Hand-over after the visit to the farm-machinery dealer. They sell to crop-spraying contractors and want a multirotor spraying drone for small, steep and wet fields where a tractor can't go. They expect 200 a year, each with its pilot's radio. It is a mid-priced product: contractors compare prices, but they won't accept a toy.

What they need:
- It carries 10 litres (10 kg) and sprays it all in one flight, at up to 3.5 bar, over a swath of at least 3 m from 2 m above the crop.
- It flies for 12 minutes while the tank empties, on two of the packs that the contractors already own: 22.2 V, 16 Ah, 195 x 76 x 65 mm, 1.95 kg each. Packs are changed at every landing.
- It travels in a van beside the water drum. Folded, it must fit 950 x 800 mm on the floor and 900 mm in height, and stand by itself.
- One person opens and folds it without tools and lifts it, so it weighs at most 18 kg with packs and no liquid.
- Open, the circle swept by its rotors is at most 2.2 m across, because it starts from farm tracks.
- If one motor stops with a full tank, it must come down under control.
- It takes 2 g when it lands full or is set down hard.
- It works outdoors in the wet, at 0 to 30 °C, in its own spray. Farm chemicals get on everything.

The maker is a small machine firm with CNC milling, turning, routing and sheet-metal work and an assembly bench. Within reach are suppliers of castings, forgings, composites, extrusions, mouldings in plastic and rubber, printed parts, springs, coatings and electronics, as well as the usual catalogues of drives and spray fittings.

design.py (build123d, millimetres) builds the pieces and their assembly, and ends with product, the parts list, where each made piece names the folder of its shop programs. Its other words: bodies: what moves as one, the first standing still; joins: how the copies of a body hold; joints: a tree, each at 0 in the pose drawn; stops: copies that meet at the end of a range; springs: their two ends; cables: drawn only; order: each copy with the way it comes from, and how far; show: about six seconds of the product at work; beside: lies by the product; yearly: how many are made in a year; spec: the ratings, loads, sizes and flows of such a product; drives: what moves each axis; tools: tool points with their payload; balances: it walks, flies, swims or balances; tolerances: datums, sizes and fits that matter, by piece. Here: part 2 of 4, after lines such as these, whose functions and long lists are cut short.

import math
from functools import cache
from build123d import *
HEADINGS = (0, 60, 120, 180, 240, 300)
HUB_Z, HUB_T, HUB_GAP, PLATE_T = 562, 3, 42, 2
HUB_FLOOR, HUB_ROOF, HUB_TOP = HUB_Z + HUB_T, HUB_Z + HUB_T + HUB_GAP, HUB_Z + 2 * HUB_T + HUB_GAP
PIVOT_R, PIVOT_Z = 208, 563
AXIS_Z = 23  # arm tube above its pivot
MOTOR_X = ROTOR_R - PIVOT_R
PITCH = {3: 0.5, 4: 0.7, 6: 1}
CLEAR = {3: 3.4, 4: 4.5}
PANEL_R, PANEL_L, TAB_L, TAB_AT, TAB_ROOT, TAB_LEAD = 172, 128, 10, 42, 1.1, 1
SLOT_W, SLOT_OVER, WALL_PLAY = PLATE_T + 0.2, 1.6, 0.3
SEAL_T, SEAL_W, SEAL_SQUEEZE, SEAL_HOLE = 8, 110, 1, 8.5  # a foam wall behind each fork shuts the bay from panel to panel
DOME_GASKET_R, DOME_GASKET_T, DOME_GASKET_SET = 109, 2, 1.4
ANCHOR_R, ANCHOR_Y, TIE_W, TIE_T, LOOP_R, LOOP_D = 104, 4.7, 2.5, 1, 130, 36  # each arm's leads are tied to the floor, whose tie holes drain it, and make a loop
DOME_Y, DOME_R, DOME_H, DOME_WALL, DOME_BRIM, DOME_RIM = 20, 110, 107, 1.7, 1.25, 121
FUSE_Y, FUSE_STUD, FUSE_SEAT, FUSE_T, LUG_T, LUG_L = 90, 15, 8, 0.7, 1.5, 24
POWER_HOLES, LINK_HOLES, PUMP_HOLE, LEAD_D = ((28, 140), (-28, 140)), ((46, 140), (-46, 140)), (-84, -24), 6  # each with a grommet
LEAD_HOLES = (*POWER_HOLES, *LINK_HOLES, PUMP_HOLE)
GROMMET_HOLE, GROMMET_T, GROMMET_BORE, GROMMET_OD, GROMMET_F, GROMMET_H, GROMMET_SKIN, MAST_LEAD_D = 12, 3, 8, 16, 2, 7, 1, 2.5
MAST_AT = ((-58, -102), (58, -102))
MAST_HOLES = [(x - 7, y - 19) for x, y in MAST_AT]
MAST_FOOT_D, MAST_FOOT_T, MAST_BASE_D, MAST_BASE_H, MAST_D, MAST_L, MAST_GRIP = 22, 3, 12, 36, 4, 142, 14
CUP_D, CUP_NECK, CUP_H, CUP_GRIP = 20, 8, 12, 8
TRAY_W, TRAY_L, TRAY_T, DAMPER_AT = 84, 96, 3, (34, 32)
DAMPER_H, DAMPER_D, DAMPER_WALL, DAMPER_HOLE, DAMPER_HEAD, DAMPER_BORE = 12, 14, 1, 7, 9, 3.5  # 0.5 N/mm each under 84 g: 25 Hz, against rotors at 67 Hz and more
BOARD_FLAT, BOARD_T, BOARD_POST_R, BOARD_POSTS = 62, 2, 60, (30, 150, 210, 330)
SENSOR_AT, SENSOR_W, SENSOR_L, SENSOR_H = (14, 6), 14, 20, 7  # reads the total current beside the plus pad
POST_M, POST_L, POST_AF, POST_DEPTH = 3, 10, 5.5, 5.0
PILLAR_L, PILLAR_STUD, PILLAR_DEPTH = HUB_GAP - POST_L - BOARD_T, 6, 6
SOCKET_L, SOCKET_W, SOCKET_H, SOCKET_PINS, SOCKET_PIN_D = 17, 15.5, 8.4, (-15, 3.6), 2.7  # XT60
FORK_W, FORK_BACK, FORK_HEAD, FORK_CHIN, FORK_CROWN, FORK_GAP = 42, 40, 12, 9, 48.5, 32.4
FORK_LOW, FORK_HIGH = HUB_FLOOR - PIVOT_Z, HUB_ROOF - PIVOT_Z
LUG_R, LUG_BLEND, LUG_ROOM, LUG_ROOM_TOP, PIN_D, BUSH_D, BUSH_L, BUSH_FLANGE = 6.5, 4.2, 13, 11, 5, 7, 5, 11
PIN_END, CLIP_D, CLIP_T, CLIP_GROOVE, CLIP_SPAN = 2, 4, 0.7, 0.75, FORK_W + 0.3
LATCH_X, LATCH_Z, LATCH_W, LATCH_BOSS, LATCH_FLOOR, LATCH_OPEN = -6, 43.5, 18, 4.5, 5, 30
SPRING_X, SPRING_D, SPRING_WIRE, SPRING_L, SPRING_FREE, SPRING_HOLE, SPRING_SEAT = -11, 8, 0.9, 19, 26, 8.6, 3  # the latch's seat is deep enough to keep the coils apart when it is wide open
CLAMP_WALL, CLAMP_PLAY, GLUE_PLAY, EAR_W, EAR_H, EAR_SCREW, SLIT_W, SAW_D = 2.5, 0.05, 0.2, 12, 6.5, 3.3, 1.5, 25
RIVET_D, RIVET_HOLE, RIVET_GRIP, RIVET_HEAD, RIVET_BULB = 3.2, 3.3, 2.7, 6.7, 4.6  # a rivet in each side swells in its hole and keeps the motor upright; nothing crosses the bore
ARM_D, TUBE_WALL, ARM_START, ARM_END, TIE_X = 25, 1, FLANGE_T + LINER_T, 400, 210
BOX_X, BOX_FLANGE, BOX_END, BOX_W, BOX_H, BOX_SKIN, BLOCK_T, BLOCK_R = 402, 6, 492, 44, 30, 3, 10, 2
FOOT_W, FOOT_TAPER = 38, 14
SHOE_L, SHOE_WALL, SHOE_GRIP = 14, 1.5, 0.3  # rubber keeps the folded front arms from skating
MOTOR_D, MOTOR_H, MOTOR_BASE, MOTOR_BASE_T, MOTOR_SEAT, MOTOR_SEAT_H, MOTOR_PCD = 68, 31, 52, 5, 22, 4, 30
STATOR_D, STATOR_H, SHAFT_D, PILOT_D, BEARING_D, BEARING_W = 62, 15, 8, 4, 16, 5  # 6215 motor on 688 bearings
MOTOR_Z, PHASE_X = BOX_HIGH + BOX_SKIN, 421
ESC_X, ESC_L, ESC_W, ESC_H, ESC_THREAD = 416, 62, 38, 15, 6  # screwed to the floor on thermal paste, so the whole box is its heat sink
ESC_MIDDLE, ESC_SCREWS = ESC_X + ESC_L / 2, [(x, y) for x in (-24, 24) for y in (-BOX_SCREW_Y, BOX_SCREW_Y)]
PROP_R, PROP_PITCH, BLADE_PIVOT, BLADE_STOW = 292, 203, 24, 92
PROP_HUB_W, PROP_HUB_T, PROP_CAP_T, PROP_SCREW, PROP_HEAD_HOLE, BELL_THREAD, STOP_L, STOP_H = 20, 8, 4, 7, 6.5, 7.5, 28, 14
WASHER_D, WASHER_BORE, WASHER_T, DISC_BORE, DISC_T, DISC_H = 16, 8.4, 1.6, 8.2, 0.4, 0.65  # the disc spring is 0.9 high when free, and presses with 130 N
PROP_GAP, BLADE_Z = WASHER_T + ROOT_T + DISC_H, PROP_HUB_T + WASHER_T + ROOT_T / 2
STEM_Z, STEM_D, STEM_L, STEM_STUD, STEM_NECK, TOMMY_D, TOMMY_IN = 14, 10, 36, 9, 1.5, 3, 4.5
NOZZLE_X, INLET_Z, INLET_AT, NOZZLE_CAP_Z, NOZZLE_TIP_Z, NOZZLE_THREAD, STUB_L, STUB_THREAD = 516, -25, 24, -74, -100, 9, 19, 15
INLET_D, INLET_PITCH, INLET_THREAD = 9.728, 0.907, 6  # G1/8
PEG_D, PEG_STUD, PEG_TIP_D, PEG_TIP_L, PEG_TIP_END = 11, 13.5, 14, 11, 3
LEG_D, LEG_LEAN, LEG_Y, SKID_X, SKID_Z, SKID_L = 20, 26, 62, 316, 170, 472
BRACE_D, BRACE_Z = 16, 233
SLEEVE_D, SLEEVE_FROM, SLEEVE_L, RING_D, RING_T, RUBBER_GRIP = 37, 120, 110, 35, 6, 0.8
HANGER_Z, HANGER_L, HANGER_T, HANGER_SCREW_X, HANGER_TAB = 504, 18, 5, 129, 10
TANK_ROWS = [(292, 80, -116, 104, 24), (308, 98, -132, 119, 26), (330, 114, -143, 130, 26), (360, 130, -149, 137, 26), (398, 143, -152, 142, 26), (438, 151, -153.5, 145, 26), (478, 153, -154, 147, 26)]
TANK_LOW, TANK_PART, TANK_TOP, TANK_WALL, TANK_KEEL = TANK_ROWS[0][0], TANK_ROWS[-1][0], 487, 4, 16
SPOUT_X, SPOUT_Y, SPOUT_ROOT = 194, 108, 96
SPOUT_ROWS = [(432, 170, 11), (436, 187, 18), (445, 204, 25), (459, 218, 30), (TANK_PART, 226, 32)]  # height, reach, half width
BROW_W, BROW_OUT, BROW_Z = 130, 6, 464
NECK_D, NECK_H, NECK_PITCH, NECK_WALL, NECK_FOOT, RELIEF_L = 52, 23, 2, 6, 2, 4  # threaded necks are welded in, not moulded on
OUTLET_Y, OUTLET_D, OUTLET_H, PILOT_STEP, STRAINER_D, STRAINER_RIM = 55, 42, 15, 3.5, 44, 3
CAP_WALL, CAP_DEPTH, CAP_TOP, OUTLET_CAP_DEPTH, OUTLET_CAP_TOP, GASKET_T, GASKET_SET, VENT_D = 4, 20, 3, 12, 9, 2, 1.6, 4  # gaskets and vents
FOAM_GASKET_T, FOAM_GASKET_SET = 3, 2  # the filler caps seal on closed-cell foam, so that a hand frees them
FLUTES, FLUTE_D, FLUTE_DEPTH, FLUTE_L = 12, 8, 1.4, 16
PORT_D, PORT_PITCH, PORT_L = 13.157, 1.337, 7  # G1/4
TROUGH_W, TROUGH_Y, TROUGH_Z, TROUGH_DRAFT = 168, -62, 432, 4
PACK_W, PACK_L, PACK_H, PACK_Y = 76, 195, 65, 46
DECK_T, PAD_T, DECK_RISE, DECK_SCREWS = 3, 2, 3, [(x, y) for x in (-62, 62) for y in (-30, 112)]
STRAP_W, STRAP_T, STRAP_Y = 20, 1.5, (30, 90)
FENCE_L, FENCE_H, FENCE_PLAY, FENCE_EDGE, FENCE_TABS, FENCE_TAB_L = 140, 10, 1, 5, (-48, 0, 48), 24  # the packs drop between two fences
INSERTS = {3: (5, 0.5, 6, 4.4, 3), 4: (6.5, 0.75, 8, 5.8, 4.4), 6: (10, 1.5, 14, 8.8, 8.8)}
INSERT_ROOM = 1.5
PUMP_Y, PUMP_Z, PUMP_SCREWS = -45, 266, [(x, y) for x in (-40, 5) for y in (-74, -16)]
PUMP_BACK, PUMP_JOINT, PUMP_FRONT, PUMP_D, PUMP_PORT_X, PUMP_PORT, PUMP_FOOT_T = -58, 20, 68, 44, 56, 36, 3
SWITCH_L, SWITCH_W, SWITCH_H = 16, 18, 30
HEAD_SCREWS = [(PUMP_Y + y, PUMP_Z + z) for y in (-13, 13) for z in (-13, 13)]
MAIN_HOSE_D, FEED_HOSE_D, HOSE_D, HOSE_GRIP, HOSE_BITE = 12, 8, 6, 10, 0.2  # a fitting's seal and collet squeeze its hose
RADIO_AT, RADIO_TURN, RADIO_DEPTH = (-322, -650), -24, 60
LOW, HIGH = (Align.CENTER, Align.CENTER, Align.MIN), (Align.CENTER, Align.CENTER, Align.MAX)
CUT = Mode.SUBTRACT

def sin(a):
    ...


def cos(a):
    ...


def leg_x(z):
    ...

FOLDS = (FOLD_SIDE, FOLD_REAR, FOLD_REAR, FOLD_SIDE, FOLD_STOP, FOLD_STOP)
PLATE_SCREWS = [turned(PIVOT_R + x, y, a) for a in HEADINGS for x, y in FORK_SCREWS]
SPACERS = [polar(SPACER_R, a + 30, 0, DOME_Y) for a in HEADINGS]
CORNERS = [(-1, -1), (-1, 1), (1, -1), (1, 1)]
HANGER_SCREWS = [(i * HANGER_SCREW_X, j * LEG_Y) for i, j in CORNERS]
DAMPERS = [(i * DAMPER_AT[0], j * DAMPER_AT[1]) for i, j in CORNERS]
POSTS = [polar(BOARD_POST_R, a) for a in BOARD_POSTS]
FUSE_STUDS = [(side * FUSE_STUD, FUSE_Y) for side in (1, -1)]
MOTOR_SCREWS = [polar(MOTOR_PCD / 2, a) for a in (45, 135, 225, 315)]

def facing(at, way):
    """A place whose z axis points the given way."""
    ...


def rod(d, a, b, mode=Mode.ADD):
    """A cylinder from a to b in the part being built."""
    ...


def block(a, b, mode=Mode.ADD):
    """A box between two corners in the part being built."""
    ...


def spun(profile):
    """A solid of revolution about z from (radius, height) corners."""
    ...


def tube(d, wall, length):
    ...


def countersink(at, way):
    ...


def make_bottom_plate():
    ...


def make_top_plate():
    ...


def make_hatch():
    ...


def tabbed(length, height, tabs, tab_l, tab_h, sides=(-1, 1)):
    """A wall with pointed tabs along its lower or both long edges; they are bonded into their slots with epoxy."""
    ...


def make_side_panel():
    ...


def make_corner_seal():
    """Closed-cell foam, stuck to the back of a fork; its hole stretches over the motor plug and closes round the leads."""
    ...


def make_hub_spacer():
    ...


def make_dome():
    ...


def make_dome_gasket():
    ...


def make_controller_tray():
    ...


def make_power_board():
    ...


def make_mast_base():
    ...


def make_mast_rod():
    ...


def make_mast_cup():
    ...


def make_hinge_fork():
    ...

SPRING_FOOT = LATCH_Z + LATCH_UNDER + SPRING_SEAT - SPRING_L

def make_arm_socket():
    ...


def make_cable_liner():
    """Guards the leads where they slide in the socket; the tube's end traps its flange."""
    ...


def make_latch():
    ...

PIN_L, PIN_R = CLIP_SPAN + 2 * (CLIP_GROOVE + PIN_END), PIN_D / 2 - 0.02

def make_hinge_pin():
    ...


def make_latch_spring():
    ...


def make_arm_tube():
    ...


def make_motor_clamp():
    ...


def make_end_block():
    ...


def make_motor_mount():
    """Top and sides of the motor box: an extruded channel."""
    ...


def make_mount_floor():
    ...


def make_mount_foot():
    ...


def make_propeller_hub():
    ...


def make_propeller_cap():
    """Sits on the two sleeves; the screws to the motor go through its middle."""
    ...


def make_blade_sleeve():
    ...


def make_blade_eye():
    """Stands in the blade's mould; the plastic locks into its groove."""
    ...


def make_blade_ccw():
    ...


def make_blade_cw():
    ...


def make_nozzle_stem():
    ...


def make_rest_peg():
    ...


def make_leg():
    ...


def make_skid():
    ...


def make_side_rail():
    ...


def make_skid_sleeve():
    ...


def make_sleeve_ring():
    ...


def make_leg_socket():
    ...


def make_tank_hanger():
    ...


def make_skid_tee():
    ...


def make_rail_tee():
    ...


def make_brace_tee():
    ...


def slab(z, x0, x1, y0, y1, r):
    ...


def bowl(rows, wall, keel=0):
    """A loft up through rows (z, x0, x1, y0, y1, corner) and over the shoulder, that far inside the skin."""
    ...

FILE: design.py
def trough(wall):
    top = TANK_TOP + 10
    lean = (top - TROUGH_Z) * sin(TROUGH_DRAFT)
    with BuildPart() as room:
        add(Solid.make_loft([slab(z, -TROUGH_W / 2 - d, TROUGH_W / 2 + d, TROUGH_Y - d, 200 + d, 8 + d) for z, d in ((TROUGH_Z - wall, wall), (top, wall + lean))]))
        chamfer(room.edges().group_by(Axis.Z)[0], 3 + 0.6 * wall)
    return room.part


TANK_INSERTS = [(6, x, y, TANK_TOP, -1) for x, y in HANGER_SCREWS] + [(4, x, y, TANK_LOW, 1) for x, y in PUMP_SCREWS] + [(3, x, y, TROUGH_Z, -1) for x, y in DECK_SCREWS]
TANK_MOUTHS = [(NECK_D, (side * SPOUT_X, SPOUT_Y, TANK_TOP), 1) for side in (-1, 1)] + [(OUTLET_D, (0, OUTLET_Y, TANK_LOW), -1)]


@cache
def tank_form(wall=0):
    """The tank as a solid: its outside, or with a wall the room inside."""
    body = bowl([(z, -w, w, y0, y1, r) for z, w, y0, y1, r in TANK_ROWS], wall, TANK_KEEL)
    spouts = [bowl([(z, *sorted((side * SPOUT_ROOT, side * x)), SPOUT_Y - w, SPOUT_Y + w, w - 1) for z, x, w in SPOUT_ROWS], wall) for side in (-1, 1)]
    front = TANK_ROWS[-1][2]
    brow = bowl([(z, -BROW_W / 2 + d, BROW_W / 2 - d, front - BROW_OUT + d, front + 50 - d, 20 - d) for z, d in ((BROW_Z, 10), (BROW_Z + 3, 3.5), (BROW_Z + 7, 1), (TANK_PART, 0))], wall)
    well, vessel = trough(wall), body.fuse(*spouts)
    if wall:
        vessel = vessel.fillet(wall, new_edges(body, *spouts, combined=vessel))
    with BuildPart() as form:
        add([vessel, brow])
        add(well, mode=CUT)
        for m, x, y, z, way in TANK_INSERTS:
            _, _, length, _, cored = INSERTS[m]
            boss = Solid.make_cylinder(cored / 2 + wall, length + INSERT_ROOM + 3 + wall, Plane((x, y, z - way), z_dir=(0, 0, way)))
            add(boss.fillet(wall, boss.edges().sort_by(Axis.Z)[-(way > 0):][:1]) if wall else boss, mode=CUT)
    return form.part


def make_tank():
    outside, room = tank_form(), tank_form(TANK_WALL)
    with BuildPart() as tank:
        add(outside)
        add(room, mode=CUT)
        for d, root, outward in TANK_MOUTHS:
            rod(d - 2 * PILOT_STEP, Vector(root) + (0, 0, outward), Vector(root) - (0, 0, outward * (TANK_WALL + 0.5)), CUT)
        for m, x, y, z, way in TANK_INSERTS:
            _, _, length, hole, cored = INSERTS[m]
            if hole > cored:
                rod(hole, (x, y, z), (x, y, z + way * (length + INSERT_ROOM)), CUT)
    return tank.part


def neck_profile(d, height):
    """The outside of a neck from its top to its pilot; z = 0 lies on the tank."""
    r, under = d / 2, d / 2 - 0.75 * NECK_PITCH
    return [(under, height), (r, height - r + under), (r, NECK_FOOT + RELIEF_L), (under, NECK_FOOT + RELIEF_L), (under, NECK_FOOT), (r, NECK_FOOT), (r, 0), (r - PILOT_STEP, 0), (r - PILOT_STEP, -TANK_WALL)]


def make_filler_neck():
    bore, seat = NECK_D / 2 - NECK_WALL, NECK_H - STRAINER_RIM
    return spun([*neck_profile(NECK_D, NECK_H), (bore, -TANK_WALL), (bore, seat), (STRAINER_D / 2, seat), (STRAINER_D / 2, NECK_H)])


def make_outlet_neck():
    bore = OUTLET_D / 2 - NECK_WALL
    return spun([*neck_profile(OUTLET_D, OUTLET_H), (bore, -TANK_WALL), (bore, OUTLET_H)])


def cap(neck, depth, top, hole):
    """Open toward -z; z = 0 is the face that bears on the gasket."""
    r, relief = neck / 2 + CAP_WALL, neck / 2 + 0.2
    return spun([(hole / 2, 0), (relief, 0), (relief, -RELIEF_L), (neck / 2, -RELIEF_L), (neck / 2, -depth), (r, -depth), (r, top - 1.5), (r - 1.5, top), (hole / 2, top)])


FLUTE_R = NECK_D / 2 + CAP_WALL + FLUTE_D / 2 - FLUTE_DEPTH


def make_filler_cap():
    body = cap(NECK_D, CAP_DEPTH, CAP_TOP, VENT_D)
    with BuildPart() as fluted:
        add(body)
        with Locations((0, 0, CAP_TOP)):
            with PolarLocations(FLUTE_R, FLUTES):
                Cylinder(FLUTE_D / 2, FLUTE_L, align=HIGH, mode=CUT)
    return fluted.part


def make_outlet_cap():
    return cap(OUTLET_D, OUTLET_CAP_DEPTH, OUTLET_CAP_TOP, PORT_D)


def make_filler_gasket():
    return tube(NECK_D - 0.5, NECK_WALL - 1, FOAM_GASKET_T)


def make_outlet_gasket():
    return tube(OUTLET_D - 0.5, NECK_WALL - 1, GASKET_T)


DECK_W, DECK_Z, STACK_H = 2 * PACK_W + 1, TROUGH_Z + DECK_RISE, DECK_T + PAD_T + PACK_H
FENCE_Y = (PACK_L + PLATE_T) / 2 + FENCE_PLAY


def make_battery_tray():
    with BuildPart() as tray:
        with BuildSketch():
            with Locations((0, PACK_Y)):
                RectangleRounded(DECK_W, 2 * (FENCE_Y + FENCE_EDGE) + PLATE_T, 6)
                with Locations(*[(x, side * FENCE_Y) for x in FENCE_TABS for side in (-1, 1)]):
                    SlotOverall(FENCE_TAB_L + SLOT_OVER, SLOT_W, mode=CUT)
                with GridLocations(PACK_W, 22, 2, 7):
                    SlotOverall(32, 8, mode=CUT)
            with Locations(*DECK_SCREWS):
                Circle(CLEAR[3] / 2, mode=CUT)
        extrude(amount=DECK_T)
        for x, y in DECK_SCREWS:
            countersink((x, y, DECK_T), (0, 0, -1))
    return tray.part


def make_battery_fence():
    return tabbed(FENCE_L, FENCE_H, FENCE_TABS, FENCE_TAB_L, DECK_T - 0.2, (-1,))


def make_battery_pad():
    with BuildPart() as pad:
        with BuildSketch():
            RectangleRounded(DECK_W - 2, PACK_L - 2, 6)
            with Locations(*[(x, y - PACK_Y) for x, y in DECK_SCREWS]):
                Circle(4, mode=CUT)
        extrude(amount=PAD_T)
    return pad.part


# ---------------------------------------------------------------- bought: fasteners

def keyed(body, m, top):
    with BuildPart() as screw:
        add(body)
        with BuildSketch(Plane.XY.offset(top)):
            RegularPolygon(m / 3, 6, major_radius=False)
        extrude(amount=-0.35 * m, mode=CUT)
    return screw.part


def shank(m, length):
    return [(0, -length), (m / 2 - 0.35, -length), (m / 2, 0.35 - length)]


def button_screw(m, length):
    return keyed(spun([*shank(m, length), (m / 2, 0), (0.95 * m, 0), (0.95 * m, 0.08 * m), (0.75 * m, 0.35 * m), (0.45 * m, 0.55 * m), (0, 0.55 * m)]), m, 0.55 * m)


def cap_screw(m, length):
    return keyed(spun([*shank(m, length), (m / 2, 0), (0.75 * m + 0.5, 0), (0.75 * m + 0.5, m - 0.3), (0.75 * m + 0.2, m), (0, m)]), m, m)


def sunk_screw(m, length):
    return keyed(spun([*shank(m, length), (m / 2, -0.62 * m), (1.12 * m, 0), (0, 0)]), m, 0)


def make_disc_spring():
    """As fitted, with its inner edge on z = 0."""
    return spun([(DISC_BORE / 2, 0), (WASHER_D / 2, DISC_H - DISC_T), (WASHER_D / 2, DISC_H), (DISC_BORE / 2, DISC_T)])


def make_rivet():
    """As set; z = 0 is the face under its head."""
    r, head, tail = RIVET_D / 2, RIVET_HEAD / 2, -RIVET_GRIP - RIVET_D
    return spun([(0, tail - 1.3), (r - 0.8, tail - 1.3), (r, tail), (RIVET_BULB / 2, tail + 1.9), (r, -RIVET_GRIP), (r, 0), (head, 0), (head, 0.45), (0.65 * head, 1.05), (1, 1.3), (1, 0.4), (0, 0.4)])


def hexagon(flats, height, bore):
    with BuildPart() as part:
        with BuildSketch():
            RegularPolygon(flats / 2, 6, major_radius=False)
            Circle(bore / 2, mode=CUT)
        extrude(amount=height)
    return part.part


def flange_bolt(m, length, flats, height, flange, edge):
    head = hexagon(flats, height, m)
    stud = spun([*shank(m, length), (m / 2, 0), (flange / 2, 0), (flange / 2, edge), (flats / 2 - 0.2, 2 * edge), (flats / 2 - 0.2, height), (0, height)])
    with BuildPart() as bolt:
        add([head, stud])
    return bolt.part


def lock_nut(m, flats, hex_h, height):
    body = hexagon(flats, hex_h, m)
    with BuildPart() as nut:
        add(body)
        Cylinder(0.47 * flats, height, align=LOW)
        Cylinder(m / 2, height, align=LOW, mode=CUT)
    return nut.part


def make_clip():
    body = tube(9, (9 - CLIP_D) / 2, CLIP_T)
    with BuildPart() as clip:
        add(body)
        block((0, -1.7, 0), (5, 1.7, CLIP_T), CUT)
    return clip.part


def make_insert(m):
    d, _, length, hole, _ = INSERTS[m]
    return spun([(m / 2, -length), (hole / 2, -length), (d / 2, d / 2 - hole / 2 - length), (d / 2, 0), (m / 2, 0)])


def make_bush():
    bore = PIN_D / 2 + 0.01
    return spun([(bore, 1 - BUSH_L), (BUSH_D / 2 - 0.3, 1 - BUSH_L), (BUSH_D / 2, 1.5 - BUSH_L), (BUSH_D / 2, 0), (BUSH_FLANGE / 2, 0), (BUSH_FLANGE / 2, 1), (bore, 1)])


def make_grommet(lead=0):
    """Open, or closed by a skin that a lead of that diameter pierces."""
    skin = GROMMET_SKIN if lead else 0
    with BuildPart() as grommet:
        with Locations((0, 0, GROMMET_F / 2), (0, 0, -GROMMET_T - GROMMET_F / 2)):
            Cylinder(GROMMET_OD / 2, GROMMET_F)
        fillet(grommet.edges(), 0.4 * GROMMET_F)
        with Locations((0, 0, -GROMMET_T / 2)):
            Cylinder(GROMMET_HOLE / 2, GROMMET_T)  # the groove that the panel sits in
        with Locations((0, 0, GROMMET_F - skin)):
            Cylinder(GROMMET_BORE / 2, GROMMET_H - skin, align=HIGH, mode=CUT)
        rims = grommet.edges().filter_by(GeomType.CIRCLE).filter_by(lambda e: abs(e.radius - GROMMET_BORE / 2) < 0.01).sort_by(Axis.Z)
        fillet(rims[:1] if skin else rims, 0.2 * GROMMET_F)
        if lead:
            Cylinder(lead / 2, GROMMET_F, align=LOW, mode=CUT)
    return grommet.part


def make_post_standoff():
    up = (Align.CENTER, Align.CENTER, Align.MIN)
    with BuildPart() as standoff:
        Cylinder(0.59 * POST_AF, POST_L, align=up)
        chamfer(standoff.edges().filter_by(GeomType.CIRCLE), 0.08 * POST_AF)  # turned ends, which cut the hexagon's corners
        with BuildSketch():
            RegularPolygon(POST_AF / 2, 6, major_radius=False, rotation=30)
        extrude(amount=POST_L, mode=Mode.INTERSECT)
        with Locations((0, 0, 0), (0, 0, POST_L - POST_DEPTH)):
            Cylinder(POST_M / 2, POST_DEPTH, align=up, mode=Mode.SUBTRACT)  # threads, at their major diameter
    return standoff.part


def make_pillar_standoff():
    up, down = (Align.CENTER, Align.CENTER, Align.MIN), (Align.CENTER, Align.CENTER, Align.MAX)
    with BuildPart() as standoff:
        Cylinder(0.59 * POST_AF, PILLAR_L, align=up)
        chamfer(standoff.edges().filter_by(GeomType.CIRCLE), 0.08 * POST_AF)  # turned ends, which cut the hexagon's corners
        with BuildSketch():
            RegularPolygon(POST_AF / 2, 6, major_radius=False, rotation=30)
        extrude(amount=PILLAR_L, mode=Mode.INTERSECT)
        with Locations((0, 0, PILLAR_L)):
            Cylinder(POST_M / 2, PILLAR_DEPTH, align=down, mode=Mode.SUBTRACT)  # female thread, at its major diameter
        Cylinder(POST_M / 2 - 0.65 * PITCH[POST_M], 1.5 * PITCH[POST_M], align=down)  # undercut
        with Locations((0, 0, -1.5 * PITCH[POST_M])):
            Cylinder(POST_M / 2, PILLAR_STUD - 1.5 * PITCH[POST_M], align=down)  # stud
        chamfer(standoff.edges().group_by(Axis.Z)[0], 0.6 * PITCH[POST_M])
    return standoff.part


def make_damper():
    """A hollow ball with a neck and a pointed head at each end; z = 0 is its middle."""
    seat, neck, bore = DAMPER_H / 2, DAMPER_HOLE / 2, DAMPER_BORE / 2
    with BuildPart() as damper:
        with BuildSketch(Plane.XZ):
            with BuildLine():
                for side in (-1, 1):
                    Polyline([(r, side * (seat + z)) for r, z in ((neck + 1.5, 0), (neck, 0), (neck, TRAY_T), (DAMPER_HEAD / 2, TRAY_T), (DAMPER_HEAD / 2, TRAY_T + 1), (neck - 0.5, TRAY_T + 3), (bore, TRAY_T + 3),
                                                                  (bore, -DAMPER_WALL), (neck + 1, -DAMPER_WALL))])
                for r, z, belly in ((neck + 1.5, seat, DAMPER_D / 2), (neck + 1, seat - DAMPER_WALL, DAMPER_D / 2 - DAMPER_WALL)):
                    ThreePointArc((r, -z), (belly, 0), (r, z))
            make_face()
        revolve(axis=Axis.Z)
    return damper.part


HOSE_Z = AXIS_Z - ARM_D / 2 - HOSE_D / 2 - 0.2


def make_cable_tie():
    with BuildPart() as tie:
        for grow, mode in ((1, Mode.ADD), (0, CUT)):
            with BuildSketch(Plane.YZ):
                with Locations((0, AXIS_Z)):
                    Circle(ARM_D / 2 + grow)
                with Locations((0, HOSE_Z + 2)):
                    SlotCenterToCenter(4, HOSE_D + 0.6 + 2 * grow, rotation=90)
            extrude(amount=1.8, both=True, mode=mode)
        block((-2.5, 4, HOSE_Z - 2), (2.5, 8, HOSE_Z + 2))
    return tie.part


def make_lead_tie():
    body = tube(LEAD_D + 2.4, 1.2, 3.6)
    with BuildPart() as tie:
        add(body)
        block((-2.5, LEAD_D / 2 + 0.2, 0), (2.5, LEAD_D / 2 + 5, 4.5))
    return tie.part


def make_anchor_tie():
    """Round an arm's leads and through two holes in the hub's floor, which is z = 0."""
    top = 5.4
    with BuildPart() as tie:
        with BuildSketch(Plane.YZ):
            with Locations((0, (top - HUB_T) / 2)):
                RectangleRounded(2 * ANCHOR_Y + TIE_T, top + HUB_T + 2 * TIE_T, TIE_T + 0.5)
                Rectangle(2 * ANCHOR_Y - TIE_T, top + HUB_T, mode=CUT)
        extrude(amount=TIE_W / 2, both=True)
        block((-2.2, ANCHOR_Y - TIE_T / 2, 2), (2.2, ANCHOR_Y + 3, top))
    return tie.part


def make_foot_shoe():
    """z = 0 is the middle of the foot, x = 0 its end."""
    nose = BOX_SKIN / 2 + SHOE_WALL
    with BuildPart() as shoe:
        with BuildSketch(Plane.XZ):
            Circle(nose)
            Rectangle(SHOE_L, 2 * nose, align=(Align.MAX, Align.CENTER))
        extrude(amount=FOOT_W / 2 + SHOE_WALL, both=True)
        Box(SHOE_L, FOOT_W - SHOE_GRIP, BOX_SKIN - SHOE_GRIP, align=(Align.MAX, Align.CENTER, Align.CENTER), mode=CUT)
    return shoe.part


def make_strap():
    with BuildPart() as strap:
        with BuildSketch(Plane.XZ):
            RectangleRounded(DECK_W + 2 * STRAP_T, STACK_H + 2 * STRAP_T, STRAP_T + 0.1)
            Rectangle(DECK_W, STACK_H, mode=CUT)
        extrude(amount=STRAP_W / 2, both=True)
    return strap.part


# ---------------------------------------------------------------- bought: drives

BELL_TOP, BEARING_AT = MOTOR_H - MOTOR_SEAT_H, (1, 18)


def make_motor_base():
    with BuildPart() as base:
        with BuildSketch():
            Circle(MOTOR_BASE / 2)
            with PolarLocations(20, 4):
                SlotOverall(14, 6, rotation=90, mode=CUT)
        extrude(amount=MOTOR_BASE_T)
        Cylinder(BEARING_D / 2 + 3, BEARING_AT[1] + BEARING_W, align=LOW)
        Cylinder(BEARING_D / 2 - 1.5, MOTOR_H, align=LOW, mode=CUT)
        rod(BEARING_D, (0, 0, 0), (0, 0, BEARING_AT[0] + BEARING_W), CUT)
        rod(BEARING_D, (0, 0, BEARING_AT[1]), (0, 0, MOTOR_H), CUT)
        with Locations(*MOTOR_SCREWS):
            Cylinder(1.5, MOTOR_BASE_T, align=LOW, mode=CUT)
    return base.part


def make_motor_stator():
    with BuildPart() as stator:
        with BuildSketch(Plane.XY.offset(MOTOR_BASE_T + 2.5)):
            Circle(STATOR_D / 2)
            Circle(BEARING_D / 2 + 3, mode=CUT)
            with PolarLocations(STATOR_D / 2 - 4, 24):
                Rectangle(12, 1.6, mode=CUT)
        extrude(amount=STATOR_H)
    return stator.part


def make_motor_bell():
    r, bore = MOTOR_D / 2, STATOR_D / 2 + 0.4
    body = spun([(0, 0.5), (SHAFT_D / 2 - 0.02, 0.5), (SHAFT_D / 2 - 0.02, BELL_TOP - 3.5), (bore, BELL_TOP - 3.5), (bore, MOTOR_BASE_T + 2), (r, MOTOR_BASE_T + 2), (r, BELL_TOP - 3), (r - 3, BELL_TOP),
                 (MOTOR_SEAT / 2, BELL_TOP), (MOTOR_SEAT / 2, MOTOR_H), (PILOT_D / 2 - 0.02, MOTOR_H), (PILOT_D / 2 - 0.02, MOTOR_H + 4), (PILOT_D / 2 - 0.5, MOTOR_H + 4.5), (0, MOTOR_H + 4.5)])
    with BuildPart() as bell:
        add(body)
        with BuildSketch(Plane.XY.offset(BELL_TOP)):
            with PolarLocations(21.5, 6):
                RectangleRounded(14, 14, 4)
        extrude(amount=-3.5, mode=CUT)
        for side in (-1, 1):
            rod(3, (side * PROP_SCREW, 0, MOTOR_H), (side * PROP_SCREW, 0, MOTOR_H - BELL_THREAD), CUT)
    return bell.part


def case(length, width, height, r=2):
    """A potted or cased module standing on z = 0."""
    with BuildPart() as part:
        with BuildSketch():
            RectangleRounded(length, width, r)
        extrude(amount=height)
        chamfer(part.edges().group_by(Axis.Z)[-1], min(r / 2, 1.5))
    return part.part


def make_speed_controller():
    body = case(ESC_L, ESC_W, ESC_H)
    with BuildPart() as esc:
        add(body)
        with Locations(*ESC_SCREWS):
            Cylinder(1.5, ESC_THREAD, align=LOW, mode=CUT)
    return esc.part


def make_pump_motor():
    with BuildPart() as motor:
        rod(PUMP_D, (PUMP_BACK, PUMP_Y, PUMP_Z), (PUMP_JOINT, PUMP_Y, PUMP_Z))
        chamfer(motor.edges().filter_by(GeomType.CIRCLE).sort_by(Axis.X)[0], 4)
        block((PUMP_BACK + 10, PUMP_Y - 14, PUMP_Z), (PUMP_JOINT - 7, PUMP_Y + 14, TANK_LOW - 1))
        with BuildSketch(Plane.XY.offset(TANK_LOW)):
            with Locations(tuple(sum(c) / 4 for c in zip(*PUMP_SCREWS))):
                RectangleRounded(61, 72, 5)
            with Locations(*PUMP_SCREWS):
                Circle(CLEAR[4] / 2, mode=CUT)
        extrude(amount=-PUMP_FOOT_T)
        rod(25, (PUMP_BACK + 14, PUMP_Y, PUMP_Z), (PUMP_JOINT - 18, PUMP_Y, PUMP_Z), CUT)
        rod(6.05, (PUMP_BACK + 6, PUMP_Y, PUMP_Z), (PUMP_JOINT, PUMP_Y, PUMP_Z), CUT)
        for y, z in HEAD_SCREWS:
            rod(3, (PUMP_JOINT, y, z), (PUMP_JOINT - 9, y, z), CUT)
    return motor.part


def make_pump_rotor():
    with BuildPart() as rotor:
        rod(6, (PUMP_BACK + 6.2, PUMP_Y, PUMP_Z), (PUMP_JOINT + 14, PUMP_Y, PUMP_Z))
        rod(24.2, (PUMP_BACK + 14.2, PUMP_Y, PUMP_Z), (PUMP_JOINT - 18.2, PUMP_Y, PUMP_Z))
        rod(14, (PUMP_JOINT + 4, PUMP_Y, PUMP_Z + 1.5), (PUMP_JOINT + 12, PUMP_Y, PUMP_Z + 1.5))  # eccentric
    return rotor.part


def make_pump_head():
    with BuildPart() as head:
        for x0, x1, w in ((PUMP_JOINT, PUMP_FRONT - 22, PUMP_D + 2), (PUMP_FRONT - 22, PUMP_FRONT, PUMP_D - 4)):
            with BuildSketch(Plane.YZ.offset(x0)):
                with Locations((PUMP_Y, PUMP_Z)):
                    RectangleRounded(w, w, 9)
            extrude(amount=x1 - x0)
        for x in range(PUMP_JOINT + 5, PUMP_FRONT - 22, 8):  # ribs
            with BuildSketch(Plane.YZ.offset(x)):
                with Locations((PUMP_Y, PUMP_Z)):
                    RectangleRounded(PUMP_D + 5, PUMP_D + 2, 6)
            extrude(amount=2)
        rod(18, (PUMP_PORT_X, PUMP_Y - PUMP_PORT, PUMP_Z), (PUMP_PORT_X, PUMP_Y + PUMP_PORT, PUMP_Z))
        rod(9, (PUMP_PORT_X, PUMP_Y - PUMP_PORT, PUMP_Z), (PUMP_PORT_X, PUMP_Y + PUMP_PORT, PUMP_Z), CUT)
        for side in (-1, 1):
            rod(MAIN_HOSE_D - HOSE_BITE, (PUMP_PORT_X, PUMP_Y + side * (PUMP_PORT - HOSE_GRIP), PUMP_Z), (PUMP_PORT_X, PUMP_Y + side * PUMP_PORT, PUMP_Z), CUT)
        for y, z in HEAD_SCREWS:
            rod(CLEAR[3], (PUMP_JOINT, y, z), (PUMP_FRONT, y, z), CUT)
        rod(22, (PUMP_JOINT, PUMP_Y, PUMP_Z), (PUMP_JOINT + 16, PUMP_Y, PUMP_Z), CUT)
    return head.part


def make_pressure_switch():
    """On the end of the pump's head; it stops the motor at 4 bar."""
    return case(SWITCH_H, SWITCH_W, SWITCH_L, 3)


# ---------------------------------------------------------------- bought: spray fittings

def make_nozzle_body():
    valve, way = Vector(0, 0, -36), Vector(-cos(35), 0, -sin(35))
    with BuildPart() as body:
        with BuildSketch(Plane.YZ):
            with Locations((0, STEM_Z - 3)):
                RectangleRounded(20, 28, 4)
        extrude(amount=11, both=True)
        rod(14, (0, 0, 0), (0, 0, NOZZLE_CAP_Z - NOZZLE_THREAD))
        rod(13, (-INLET_AT, 0, INLET_Z), (STUB_L, 0, INLET_Z))
        rod(13.5, valve, valve + way * 28)
        rod(21, valve + way * 26, valve + way * 42)
        with Locations(facing(valve + way * 34, way)):
            with PolarLocations(10.5, 8):
                Box(3, 2.5, 14)  # grip ribs of the valve's cap
        rod(15, valve + way * 42, valve + way * 47)
        rod(6, (0, -12.5, 2), (0, 12, 2))  # its clamp screw
        with BuildSketch(Plane.XZ.offset(12.5)):
            with Locations((0, 2)):
                RegularPolygon(1.25, 6, major_radius=False)
        extrude(amount=-1.5, mode=CUT)
        rod(STEM_D, (-12, 0, STEM_Z), (12, 0, STEM_Z), CUT)
        block((-12, -0.5, 5.5), (12, 0.5, STEM_Z), CUT)
        rod(INLET_D, (-INLET_AT, 0, INLET_Z), (INLET_THREAD + 1 - INLET_AT, 0, INLET_Z), CUT)
        rod(4, (-INLET_AT, 0, INLET_Z), (0, 0, INLET_Z), CUT)
        rod(5, (0, 0, INLET_Z + 3), (0, 0, NOZZLE_CAP_Z - NOZZLE_THREAD), CUT)
        rod(6, (STUB_L - STUB_THREAD, 0, INLET_Z), (STUB_L, 0, INLET_Z), CUT)
    return body.part


def make_nozzle_cap():
    h = NOZZLE_CAP_Z - NOZZLE_TIP_Z
    body = spun([(2.5, -NOZZLE_THREAD), (7, -NOZZLE_THREAD), (7, 0), (11, 0), (11, -8), (10, -18), (5, -21), (3, -h), (0.6, -h), (0.6, 2 - h), (2.5, 4 - h)])
    with BuildPart() as nut:
        add(body)
        with Locations((0, 0, -7)):
            with PolarLocations(11, 6):
                Box(5, 3, 12)
    return nut.part


INLET_L = 27


def make_nozzle_inlet():
    flats = hexagon(13, 12, 4)
    body = spun([(2, -INLET_THREAD), (INLET_D / 2, -INLET_THREAD), (INLET_D / 2, 0), (6, 0), (6, INLET_L), (HOSE_D / 2, INLET_L), (HOSE_D / 2, 12), (2, 12)])
    with BuildPart() as inlet:
        add([body, flats])
    return inlet.part


def release_ring(hose):
    return spun([(hose / 2, 0), (hose / 2 + 1.5, 0), (hose / 2 + 1.5, 2), (hose / 2 + 3.2, 2), (hose / 2 + 3.2, 5), (hose / 2, 5)])


def make_peg_tip():
    return spun([(0, PEG_TIP_END), (PEG_TIP_D / 2 - 2.5, PEG_TIP_END), (PEG_TIP_D / 2, PEG_TIP_END - 2.5), (PEG_TIP_D / 2, PEG_TIP_END - PEG_TIP_L), ((PEG_D - RUBBER_GRIP) / 2, PEG_TIP_END - PEG_TIP_L), ((PEG_D - RUBBER_GRIP) / 2, 0), (0, 0)])


ELBOW_DROP, ELBOW_OUT, ELBOW_TURN, TEE_ARM, TEE_STEM = 17.5, 25, 25, 17, 20


def make_outlet_elbow():
    flats = hexagon(16, 5.5, 8)
    with BuildPart() as elbow:
        add(flats)
        rod(PORT_D, (0, 0, -PORT_L), (0, 0, 0))
        rod(15, (0, 0, 5), (0, 0, ELBOW_DROP))
        rod(21, (-10, 0, ELBOW_DROP), (ELBOW_OUT, 0, ELBOW_DROP))
        rod(8, (0, 0, -PORT_L), (0, 0, ELBOW_DROP), CUT)
        rod(9, (-5, 0, ELBOW_DROP), (ELBOW_OUT, 0, ELBOW_DROP), CUT)
        rod(MAIN_HOSE_D - HOSE_BITE, (ELBOW_OUT - HOSE_GRIP, 0, ELBOW_DROP), (ELBOW_OUT, 0, ELBOW_DROP), CUT)
    return elbow.part


def hose_tee(run, stem):
    """Push-in tee: the run along x, the stem toward -z."""
    with BuildPart() as part:
        rod(run + 8, (-TEE_ARM, 0, 0), (TEE_ARM, 0, 0))
        rod(stem + 5, (0, 0, 0), (0, 0, -TEE_STEM))
        rod(run - 1.5, (-TEE_ARM, 0, 0), (TEE_ARM, 0, 0), CUT)
        rod(run - 1, (0, 0, 0), (0, 0, -TEE_STEM), CUT)
        rod(stem - HOSE_BITE, (0, 0, HOSE_GRIP - TEE_STEM), (0, 0, -TEE_STEM), CUT)
        for side in (-1, 1):
            rod(run - HOSE_BITE, (side * (TEE_ARM - HOSE_GRIP), 0, 0), (side * TEE_ARM, 0, 0), CUT)
    return part.part


def make_vent_valve():
    """Lets air in and no liquid out; z = 0 is the cap's inner face."""
    r = VENT_D / 2
    return spun([(0, -6), (0.6, -6), (r + 0.6, -0.5), (r + 0.6, 0), (r, 0), (r, CAP_TOP), (2 * r, CAP_TOP), (2 * r - 0.8, CAP_TOP + 1), (0.8, CAP_TOP + 1), (0.8, -3), (0, -5.5)])


def make_strainer():
    r = STRAINER_D / 2 - 0.2
    body = spun([(0, -30), (r - 7, -30), (r - 2.3, -STRAINER_RIM), (r, -STRAINER_RIM), (r, -0.3), (r - 3.5, -0.3), (r - 8.5, -28.5), (0, -28.5)])
    with BuildPart() as basket:
        add(body)
        with Locations((0, 0, -16)):
            with PolarLocations(r - 5, 8):
                Box(10, 8, 18, mode=CUT)
    return basket.part


# ---------------------------------------------------------------- bought: avionics

def make_satellite_head():
    return spun([(0, 0), (27, 0), (30, 3), (0, 3)])


def make_satellite_lid():
    return spun([(0, 3), (30, 3), (30, 7), (27, 10), (16, 12), (0, 12.5)])


def make_link_head():
    return spun([(0, 0), (15, 0), (16.5, 1.5), (16.5, 7), (14.5, 9), (0, 9.5)])


def make_lamp():
    body = case(24, 24, 7, 3)
    with BuildPart() as lamp:
        add(body)
        with Locations((0, 0, 3)):
            Sphere(8, arc_size1=0, align=LOW)
    return lamp.part


def make_fuse_holder():
    body = case(46, 20, 4)
    with BuildPart() as holder:
        add(body)
        with Locations((-FUSE_STUD, 0), (FUSE_STUD, 0)):
            Cylinder(6, FUSE_SEAT, align=LOW)
            Cylinder(2.5, FUSE_SEAT + 10, align=LOW)
            Cylinder(1.5, 6, align=LOW, mode=CUT)
    return holder.part


def make_main_fuse():
    with BuildPart() as fuse:
        with BuildSketch():
            RectangleRounded(41, 12, 3)
            with Locations((-FUSE_STUD, 0), (FUSE_STUD, 0)):
                Circle(2.65, mode=CUT)
        extrude(amount=FUSE_T)
        block((-7.5, -6, -3.5), (7.5, 6, 4.5))
    return fuse.part


def make_fuse_lug():
    with BuildPart() as lug:
        with BuildSketch():
            Circle(5)
            Rectangle(LUG_L / 2, 6, align=(Align.MIN, Align.CENTER))
            Circle(2.65, mode=CUT)
        extrude(amount=LUG_T)
        rod(7, (9, 0, 3.6), (LUG_L, 0, 3.6))
        rod(4.5, (12, 0, 3.6), (LUG_L, 0, 3.6), CUT)
    return lug.part


PLUG_L, PLUG_W, PLUG_T, PLUG_POLE = 52, 26, 12, 6


def make_battery_plug():
    body = case(PLUG_W, PLUG_T, PLUG_L, 3)
    with BuildPart() as plug:
        add(body)
        with Locations(*[(0, side * PLUG_T / 2, z) for side in (-1, 1) for z in (PLUG_L / 2 - 8, PLUG_L / 2, PLUG_L / 2 + 8)]):
            Box(PLUG_W - 7, 1.4, 1.5, mode=CUT)
    return plug.part


def xt60_section(play):
    """The chamfered side is minus: pin 1, toward -y."""
    w, h = SOCKET_W / 2 - 1 + play, SOCKET_H - 1 + play
    with BuildSketch(Plane.YZ) as section:
        Polygon((w, 1 - play), (w, h), (2 - w, h), (-w, h - 2), (-w, 3), (2 - w, 1 - play), align=None)
    return section.sketch


def make_motor_socket():
    key = xt60_section(0)
    with BuildPart() as socket:
        block((-SOCKET_L, -SOCKET_W / 2, 0), (0, SOCKET_W / 2, SOCKET_H))
        extrude(key, amount=7.5, dir=(-1, 0, 0), mode=CUT)
        with Locations(*[(SOCKET_PINS[0], side * SOCKET_PINS[1]) for side in (-1, 1)]):
            Cylinder(SOCKET_PIN_D / 2 - 0.1, BOARD_T + 1, align=HIGH)
    return socket.part


def make_motor_plug():
    key = xt60_section(0.02)
    with BuildPart() as plug:
        block((0, -SOCKET_W / 2, 0), (12, SOCKET_W / 2, SOCKET_H))
        extrude(key, amount=7, dir=(-1, 0, 0))
    return plug.part


# ---------------------------------------------------------------- bought: the pilot's radio; its face is y = 0

RADIO_SIDE = [(63, 0), (77, 25), (82, 76), (81, 122), (75, 142), (42, 145), (31, 152)]
RADIO_FACE = [(0, 65), (14, 65), (22, 59), (50, 61), (68, 72), (75, 98), (74, 121), (27, 122), (17, 114), (0, 114)]
RADIO_CHIN = [(0, -9), (95, -9), (95, 31), (58, 28), (54, 51), (0, 51)]
STICK_AT, KNOB_AT, TOGGLES_AT = (47, 92), (22, 131), ((47, 134), (61, 131))


def both_sides(half):
    return half + [(-x, z) for x, z in half[::-1] if x]

@cache
def radio_body():
    with BuildPart() as body:
        with BuildSketch(Plane.XZ) as outline:
            Polygon(*both_sides(RADIO_SIDE), align=None)
            fillet(outline.vertices(), 12)
        extrude(amount=-RADIO_DEPTH)
        fillet(body.edges().group_by(Axis.Y)[0] + body.edges().group_by(Axis.Y)[-1], 7)
    return body.part


@cache
def radio_inlay(k, depth):
    with BuildPart() as inlay:
        with BuildSketch(Plane.XZ.offset(1.5)) as outline:
            Polygon(*both_sides((RADIO_FACE, RADIO_CHIN)[k]), align=None)
            fillet([v for v in outline.vertices() if abs(v.X) > 1], 6)
        extrude(amount=-depth - 1.5)
    return inlay.part


def make_radio_case():
    body, face, chin = radio_body(), radio_inlay(0, 8), radio_inlay(1, RADIO_DEPTH + 1)
    with BuildPart() as shell:
        add(body)
        add([face, chin], mode=CUT)
        for side in (-1, 1):
            for x, z in TOGGLES_AT:
                rod(10, (side * x, 4, z), (side * x, -3, z))
                rod(4, (side * x, 0, z), (side * x, -18, z + 4))
            rod(4, (side * 67, 22, 138), (side * 70, 16, 166))
            rod(6, (side * 39, 44, 140), (side * 39, 44, 163))
            rod(6, (side * KNOB_AT[0], -1, KNOB_AT[1]), (side * KNOB_AT[0], 8, KNOB_AT[1]), CUT)
        rod(5, (-43, 44, 161), (43, 44, 161))
        block((-15, -3, 135), (15, 4, 146))
        for side in (-1, 1):
            block((side * 16, -1, 136), (side * 30, 1, 143), CUT)
        block((-11, -3, 55), (11, 2, 61))
    return shell.part


def make_radio_knob():
    return spun([(0, -8), (3, -8), (3, 0), (6, 0), (5, 9), (0, 9)])


def make_radio_face():
    face, (x, z) = radio_inlay(0, 8), STICK_AT
    with BuildPart() as panel:
        add(face)
        for side in (-1, 1):
            rod(44, (side * x, -1.5, z), (side * x, 4, z), CUT)
            rod(36, (side * x, 5, z), (side * x, 2, z))
            rod(25, (side * x, 5, z), (side * x, 0, z))
            rod(8, (side * x, 1, z), (side * x, -25, z))
            block((side * 17, -5, z - 9), (side * 22, 0, z + 9))
            block((side * (x - 12), -5, 64), (side * (x + 4), 0, 68))
        for low in (70, 90):
            block((-7, -5, low), (7, 0, low + 11))
        rod(9, (-1.5, -4, 108), (1.5, -4, 108))  # eye for the neck strap
        rod(4, (-2, -4.5, 108), (2, -4.5, 108), CUT)
    return panel.part


def make_radio_chin():
    body, chin = radio_body(), radio_inlay(1, RADIO_DEPTH + 1)
    with BuildPart() as part:
        add(body)
        add(chin, mode=Mode.INTERSECT)
        block((-33, -1, 10), (33, 3, 46), CUT)
        rod(19, (55, 5, 17), (55, -3, 17))
        rod(10, (55, -2, 17), (55, -3, 17), CUT)
        for z in (13, 23):
            block((-62, 5, z - 3.5), (-46, -3, z + 3.5))
    return part.part


def make_radio_aerial():
    with BuildPart() as aerial:
        rod(12, (-2, 26, 152), (-2, 26, 163))
        rod(8, (-2, 26, 161), (-2, 26, 188))
        rod(5, (-9, 26, 184), (70, 26, 210))
    return aerial.part


# ---------------------------------------------------------------- places

UP, DOWN = (0, 0, 1), (0, 0, -1)
STATIONS = [Rot(0, 0, a) * Pos(PIVOT_R, 0, PIVOT_Z) for a in HEADINGS]
ARMS = [s * Rot(0, f, 0) for s, f in zip(STATIONS, FOLDS)]
HANDS = (-1, 1, -1, 1, -1, 1)
MOTORS = [a * Pos(MOTOR_X, 0, MOTOR_Z) for a in ARMS]
PROPS = [m * Pos(0, 0, MOTOR_H) for m in MOTORS]
PIVOTS = [p * Pos(0, side * BLADE_PIVOT, 0) for p in PROPS for side in (1, -1)]
BLADES = [p * Pos(0, 0, BLADE_Z) * Rot(0, 0, side * (90 + BLADE_STOW)) for p, side in zip(PIVOTS, (1, -1) * 6)]
SPRAYING, PEGGED, FOOTED = (0, 1, 2, 3), (0, 1, 2), (4, 5)
NOZZLES = [ARMS[i] * Pos(NOZZLE_X, 0, 0) for i in SPRAYING]
OUT, BACK, LEFT, RIGHT = Rot(0, 90, 0), Rot(0, -90, 0), Rot(90, 0, 0), Rot(-90, 0, 0)  # z turned to +x, -x, -y, +y
FLIP = Rot(180, 0, 0)


def on_leg(i, j, z):
    """On the leg in that corner at height z: x runs down the leg, z outward."""
    return Pos(i * leg_x(z), j * LEG_Y, z) * Rot(0, 0, 90 - 90 * i) * Rot(0, 90 - LEG_LEAN, 0)


def ear_screw(d, x=0, z=0, side=-1):
    return Pos(x, -EAR_W / 2, z + side * (d / 2 + EAR_SCREW)) * LEFT


LEG_SOCKETS = [on_leg(i, j, HUB_Z) for i, j in CORNERS]
HANGERS = [on_leg(i, j, HANGER_Z) for i, j in CORNERS]
SKID_TEES = [Location(Plane((i * SKID_X, j * LEG_Y, SKID_Z), (0, i, 0), (-i * sin(LEG_LEAN), 0, cos(LEG_LEAN)))) for i, j in CORNERS]
RAIL_TEES = [on_leg(i, j, BRACE_Z) * Rot(90 * i * j, 0, 0) for i, j in CORNERS]
BRACE_TEES = [Location(Plane((i * leg_x(BRACE_Z), 0, BRACE_Z), (0, i, 0), (-i, 0, 0))) for i in (-1, 1)]
SLEEVES = [facing((i * SKID_X, j * SLEEVE_FROM, SKID_Z), (0, j, 0)) for i, j in CORNERS]
NECKS = [Pos(side * SPOUT_X, SPOUT_Y, TANK_TOP + NECK_H) for side in (-1, 1)]
OUTLET = Pos(0, OUTLET_Y, TANK_LOW - OUTLET_H) * FLIP
ELBOW = OUTLET * Pos(0, 0, GASKET_SET + OUTLET_CAP_TOP) * Rot(0, 0, ELBOW_TURN)
MAIN_TEE = Pos(54, -160, 357) * Rot(0, 14, 0)
ARM_TEES = [Pos(side * 140, 0, 543) * Rot(0, 0, 90 + 30 * side) * Rot(-35 * side, 0, 0) for side in (-1, 1)]
BOARD_Z, TRAY_Z, DOME_Z = HUB_FLOOR + POST_L, HUB_TOP + DAMPER_H, HUB_TOP + DOME_GASKET_SET
RADIALS = [Rot(0, 0, a) for a in HEADINGS]
LUGS = [Pos(*p, HUB_TOP + FUSE_SEAT + FUSE_T) * Rot(0, 0, a) for p, a in zip(FUSE_STUDS, (0, 180))]
PINS = [*STATIONS, *(s * Pos(LATCH_X, 0, LATCH_Z) * Rot(0, 90, 0) for s in STATIONS)]
SOCKETS = [Rot(0, 0, a) * Pos(BOARD_FLAT, 0, BOARD_Z + BOARD_T) for a in HEADINGS]
MAST_TOP = HUB_TOP + MAST_BASE_H - MAST_GRIP + MAST_L + CUP_H - CUP_GRIP
PACK_Z = DECK_Z + DECK_T + PAD_T
PLUGS, BALANCE_PLUGS = [Pos(44, 176, 430), Pos(-84, 176, 440)], [(78, 164, 400), (-18, 164, 402)]
MODULES = {"Power module": (-58, 0, 40, 28, 12), "Receiver": (57, 0, 48, 24, 14), "Data radio": (0, 62, 26, 46, 12)}  # x, y, length, width, height
RADIO = Pos(*RADIO_AT) * Rot(0, 0, RADIO_TURN)


def hose(d, wall, start, through, end):
    """Pushed into two mouths, each a place whose z points out of its fitting."""
    (a, a_out), (b, b_out) = ([(mouth_at * Pos(0, 0, z)).position for z in (-HOSE_GRIP, 7)] for mouth_at in (start, end))
    points = [a_out, *map(Vector, through), b_out]
    ways = [w.normalized() for w in (a_out - a, *((q - p).normalized() + (r - q).normalized() for p, q, r in zip(points, points[1:], points[2:])), b - b_out)]
    with BuildPart() as part:
        with BuildLine() as line:
            Line(a, a_out)
            for p, q, leaves, arrives in zip(points, points[1:], ways, ways[1:]):
                Bezier(p, p + leaves * 0.36 * (q - p).length, q - arrives * 0.36 * (q - p).length, q)
            Line(b_out, b)
        with BuildSketch(Plane(a, z_dir=a_out - a)):
            Circle(d / 2)
            Circle(d / 2 - wall, mode=CUT)
        sweep(path=line.line)
    return part.part


def make_suction_hose():
    return hose(MAIN_HOSE_D, 2, ELBOW * Pos(ELBOW_OUT, 0, ELBOW_DROP) * OUT, [], Pos(PUMP_PORT_X, PUMP_Y + PUMP_PORT, PUMP_Z) * RIGHT)


def make_pressure_hose():
    return hose(MAIN_HOSE_D, 2, Pos(PUMP_PORT_X, PUMP_Y - PUMP_PORT, PUMP_Z) * LEFT, [(50, -141, 281)], MAIN_TEE * Pos(0, 0, -TEE_STEM) * FLIP)


def feed_hose(side, *front):
    flank = [(side * 158, -88, 378), (side * 174, -4, 440)]
    return hose(FEED_HOSE_D, 1.25, MAIN_TEE * Pos(side * TEE_ARM, 0, 0) * Rot(0, 90 * side, 0), [*front, *flank], ARM_TEES[side > 0] * Pos(0, 0, -TEE_STEM) * FLIP)


def make_left_feed_hose():
    return feed_hose(-1, (-30, -158, 368), (-118, -151, 370))


def make_right_feed_hose():
    return feed_hose(1, (128, -148, 348))


if __name__ == "__main__":
    fork, socket, latch, pin, spring, arm_tube = make_hinge_fork(), make_arm_socket(), make_latch(), make_hinge_pin(), make_latch_spring(), make_arm_tube()
    clamp, end_block, mount, floor, foot, shoe = make_motor_clamp(), make_end_block(), make_motor_mount(), make_mount_floor(), make_mount_foot(), make_foot_shoe()
    prop_hub, prop_cap, blade_ccw, blade_cw, stem, peg = make_propeller_hub(), make_propeller_cap(), make_blade_ccw(), make_blade_cw(), make_nozzle_stem(), make_rest_peg()
    panel, spacer, mast_base, mast_rod, mast_cup = make_side_panel(), make_hub_spacer(), make_mast_base(), make_mast_rod(), make_mast_cup()
    leg_socket, leg, hanger, skid, rail, sleeve, ring = make_leg_socket(), make_leg(), make_tank_hanger(), make_skid(), make_side_rail(), make_skid_sleeve(), make_sleeve_ring()
    skid_tee, rail_tee, brace_tee, filler_cap, gasket = make_skid_tee(), make_rail_tee(), make_brace_tee(), make_filler_cap(), make_filler_gasket()
    base, stator, bell, bearing, esc = make_motor_base(), make_motor_stator(), make_motor_bell(), tube(BEARING_D, (BEARING_D - SHAFT_D) / 2, BEARING_W), make_speed_controller()
    nozzle, nozzle_cap, inlet, peg_tip, tie, arm_tee = make_nozzle_body(), make_nozzle_cap(), make_nozzle_inlet(), make_peg_tip(), make_cable_tie(), hose_tee(HOSE_D, FEED_HOSE_D)
    ring_6, ring_8, ring_12, neck, strainer = release_ring(HOSE_D), release_ring(FEED_HOSE_D), release_ring(MAIN_HOSE_D), make_filler_neck(), make_strainer()
    m3x6, m3x8, m3x10, m3x12, m3x55, m4x10, m4x20 = (button_screw(m, length) for m, length in ((3, 6), (3, 8), (3, 10), (3, 12), (3, 55), (4, 10), (4, 20)))
    cap_m3x12, cap_m3x20, sunk_m3x8, sunk_m3x10, sunk_m3x12 = cap_screw(3, 12), cap_screw(3, 20), sunk_screw(3, 8), sunk_screw(3, 10), sunk_screw(3, 12)
    rivet, nut_m5, m6x16 = make_rivet(), lock_nut(5, 8, 4.7, 6.2), flange_bolt(6, 16, 10, 6.6, 14.2, 1.1)
    blade_sleeve, eye, washer, disc = make_blade_sleeve(), make_blade_eye(), tube(WASHER_D, (WASHER_D - WASHER_BORE) / 2, WASHER_T), make_disc_spring()
    bush, clip, seal, anchor_tie, fence, inserts = make_bush(), make_clip(), make_corner_seal(), make_anchor_tie(), make_battery_fence(), {m: make_insert(m) for m in INSERTS}
    post, riser, damper, grommet, mast_grommet, strap = make_post_standoff(), tube(8, 2.4, DECK_RISE), make_damper(), make_grommet(), make_grommet(MAST_LEAD_D), make_strap()
    pack, plug, motor_socket, motor_plug = case(PACK_W, PACK_L, PACK_H, 5), make_battery_plug(), make_motor_socket(), make_motor_plug()
    balance_plug, knob, liner, pillar, lead_tie, lug, vent = case(20, 6, 12, 0.6), make_radio_knob(), make_cable_liner(), make_pillar_standoff(), make_lead_tie(), make_fuse_lug(), make_vent_valve()
    assembly = Compound(children=[
        Pos(0, 0, HUB_Z) * make_bottom_plate(),  # Bottom plate-1
        Pos(0, 0, HUB_ROOF) * make_top_plate(),  # Top plate-1
        *[Rot(0, 0, a + 30) * Location(Plane.YZ) * Pos(0, (HUB_Z + HUB_TOP) / 2, PANEL_R - PLATE_T / 2) * panel for a in HEADINGS],  # Side panel
        *[Pos(*p, HUB_FLOOR) * spacer for p in SPACERS],  # Hub spacer
        *[s * fork for s in STATIONS],  # Hinge fork
        *[s * Pos(-FORK_BACK - SEAL_T, 0, (FORK_LOW + FORK_HIGH) / 2) * Location(Plane.YZ) * seal for s in STATIONS],  # Corner seal
        *[Pos(*p, HUB_Z + 0.04) * FLIP * sunk_m3x10 for p in PLATE_SCREWS],  # Fork screw
        *[Pos(*p, HUB_Z) * FLIP * m3x8 for p in SPACERS],  # Spacer screw
        *[Pos(*p, HUB_TOP) * m3x8 for p in PLATE_SCREWS],  # Top screw
        *[Pos(*p, HUB_FLOOR) * grommet for p in LEAD_HOLES],  # Grommet
        *[a * Pos(PHASE_X, 0, MOTOR_Z) * grommet for a in ARMS],  # Grommet
        *[Pos(*p, HUB_TOP) * mast_grommet for p in MAST_HOLES],  # Mast grommet
        *[r * Pos(ANCHOR_R, 0, HUB_FLOOR) * anchor_tie for r in RADIALS],  # Anchor tie
        *[Pos(*p, HUB_FLOOR + GROMMET_F) * lead_tie for p in LEAD_HOLES],  # Lead tie
        Pos(0, FUSE_Y, HUB_TOP) * make_fuse_holder(),  # Fuse holder-1
        *[Pos(*p, HUB_ROOF) * FLIP * m3x8 for p in FUSE_STUDS],  # Holder screw
        Pos(0, FUSE_Y, HUB_TOP + FUSE_SEAT) * make_main_fuse(),  # Main fuse-1
        *[p * lug for p in LUGS],  # Fuse lug
        *[p * Pos(0, 0, LUG_T) * nut_m5 for p in LUGS],  # Fuse nut
        Pos(0, DOME_Y, (HUB_TOP + DOME_Z - DOME_GASKET_T) / 2) * make_dome_gasket(),  # Dome gasket-1
        Pos(0, DOME_Y, DOME_Z) * make_dome(),  # Dome-1
        *[Pos(*p, DOME_Z + DOME_BRIM) * m3x12 for p in SPACERS],  # Dome screw
        *[Pos(*p, HUB_FLOOR) * post for p in POSTS],  # Board standoff
        *[Pos(*p, HUB_Z) * FLIP * m3x6 for p in POSTS],  # Standoff screw
        Pos(0, 0, BOARD_Z) * make_power_board(),  # Power board-1
        Pos(*SENSOR_AT, BOARD_Z + BOARD_T) * case(SENSOR_W, SENSOR_L, SENSOR_H),  # Current sensor-1
        *[Pos(*p, BOARD_Z + BOARD_T) * pillar for p in POSTS],  # Hatch pillar
        Pos(0, 0, HUB_ROOF) * make_hatch(),  # Hatch-1
        *[Pos(*p, HUB_TOP) * m3x8 for p in POSTS],  # Hatch screw
        *[s * motor_socket for s in SOCKETS],  # Motor socket
        *[s * motor_plug for s in SOCKETS],  # Motor plug
        *[Pos(*p, HUB_TOP + DAMPER_H / 2) * damper for p in DAMPERS],  # Damper
        Pos(0, 0, TRAY_Z) * make_controller_tray(),  # Controller tray-1
        Pos(0, 0, TRAY_Z + TRAY_T) * case(40, 54, 15, 3),  # Flight controller-1
        *[Pos(x, y, HUB_TOP) * case(w, length, h) for x, y, length, w, h in [MODULES["Power module"]]],  # Power module
        *[Pos(x, y, HUB_TOP) * case(w, length, h) for x, y, length, w, h in [MODULES["Receiver"]]],  # Receiver
        *[Pos(x, y, HUB_TOP) * case(w, length, h) for x, y, length, w, h in [MODULES["Data radio"]]],  # Data radio
        Pos(0, PANEL_R + PLATE_T / 2, (HUB_Z + HUB_TOP) / 2) * RIGHT * make_lamp(),  # Status lamp-1
        *[Pos(*p, HUB_TOP) * mast_base for p in MAST_AT],  # Mast base
        *[Pos(*p, HUB_ROOF) * FLIP * m4x10 for p in MAST_AT],  # Mast screw
        *[Pos(*p, HUB_TOP + MAST_BASE_H - MAST_GRIP) * mast_rod for p in MAST_AT],  # Mast rod
        *[Pos(*p, MAST_TOP) * FLIP * mast_cup for p in MAST_AT],  # Mast cup
        Pos(*MAST_AT[0], MAST_TOP) * make_satellite_head(),  # Satellite receiver-1
        Pos(*MAST_AT[0], MAST_TOP) * make_satellite_lid(),  # Satellite receiver lid-1
        Pos(*MAST_AT[1], MAST_TOP) * make_link_head(),  # Second antenna-1
        *[s * Pos(LATCH_X, 0, LATCH_Z) * latch for s in STATIONS],  # Latch
        *[s * Pos(LATCH_X + SPRING_X, 0, SPRING_FOOT) * spring for s in STATIONS],  # Latch spring
        *[s * Pos(0, -PIN_L / 2, 0) * RIGHT * pin for s in PINS],  # Hinge pin
        *[s * Pos(0, side * (CLIP_SPAN + CLIP_GROOVE) / 2 - CLIP_T / 2, 0) * RIGHT * clip for s in PINS for side in (-1, 1)],  # Hinge clip
        *[a * socket for a in ARMS],  # Arm socket
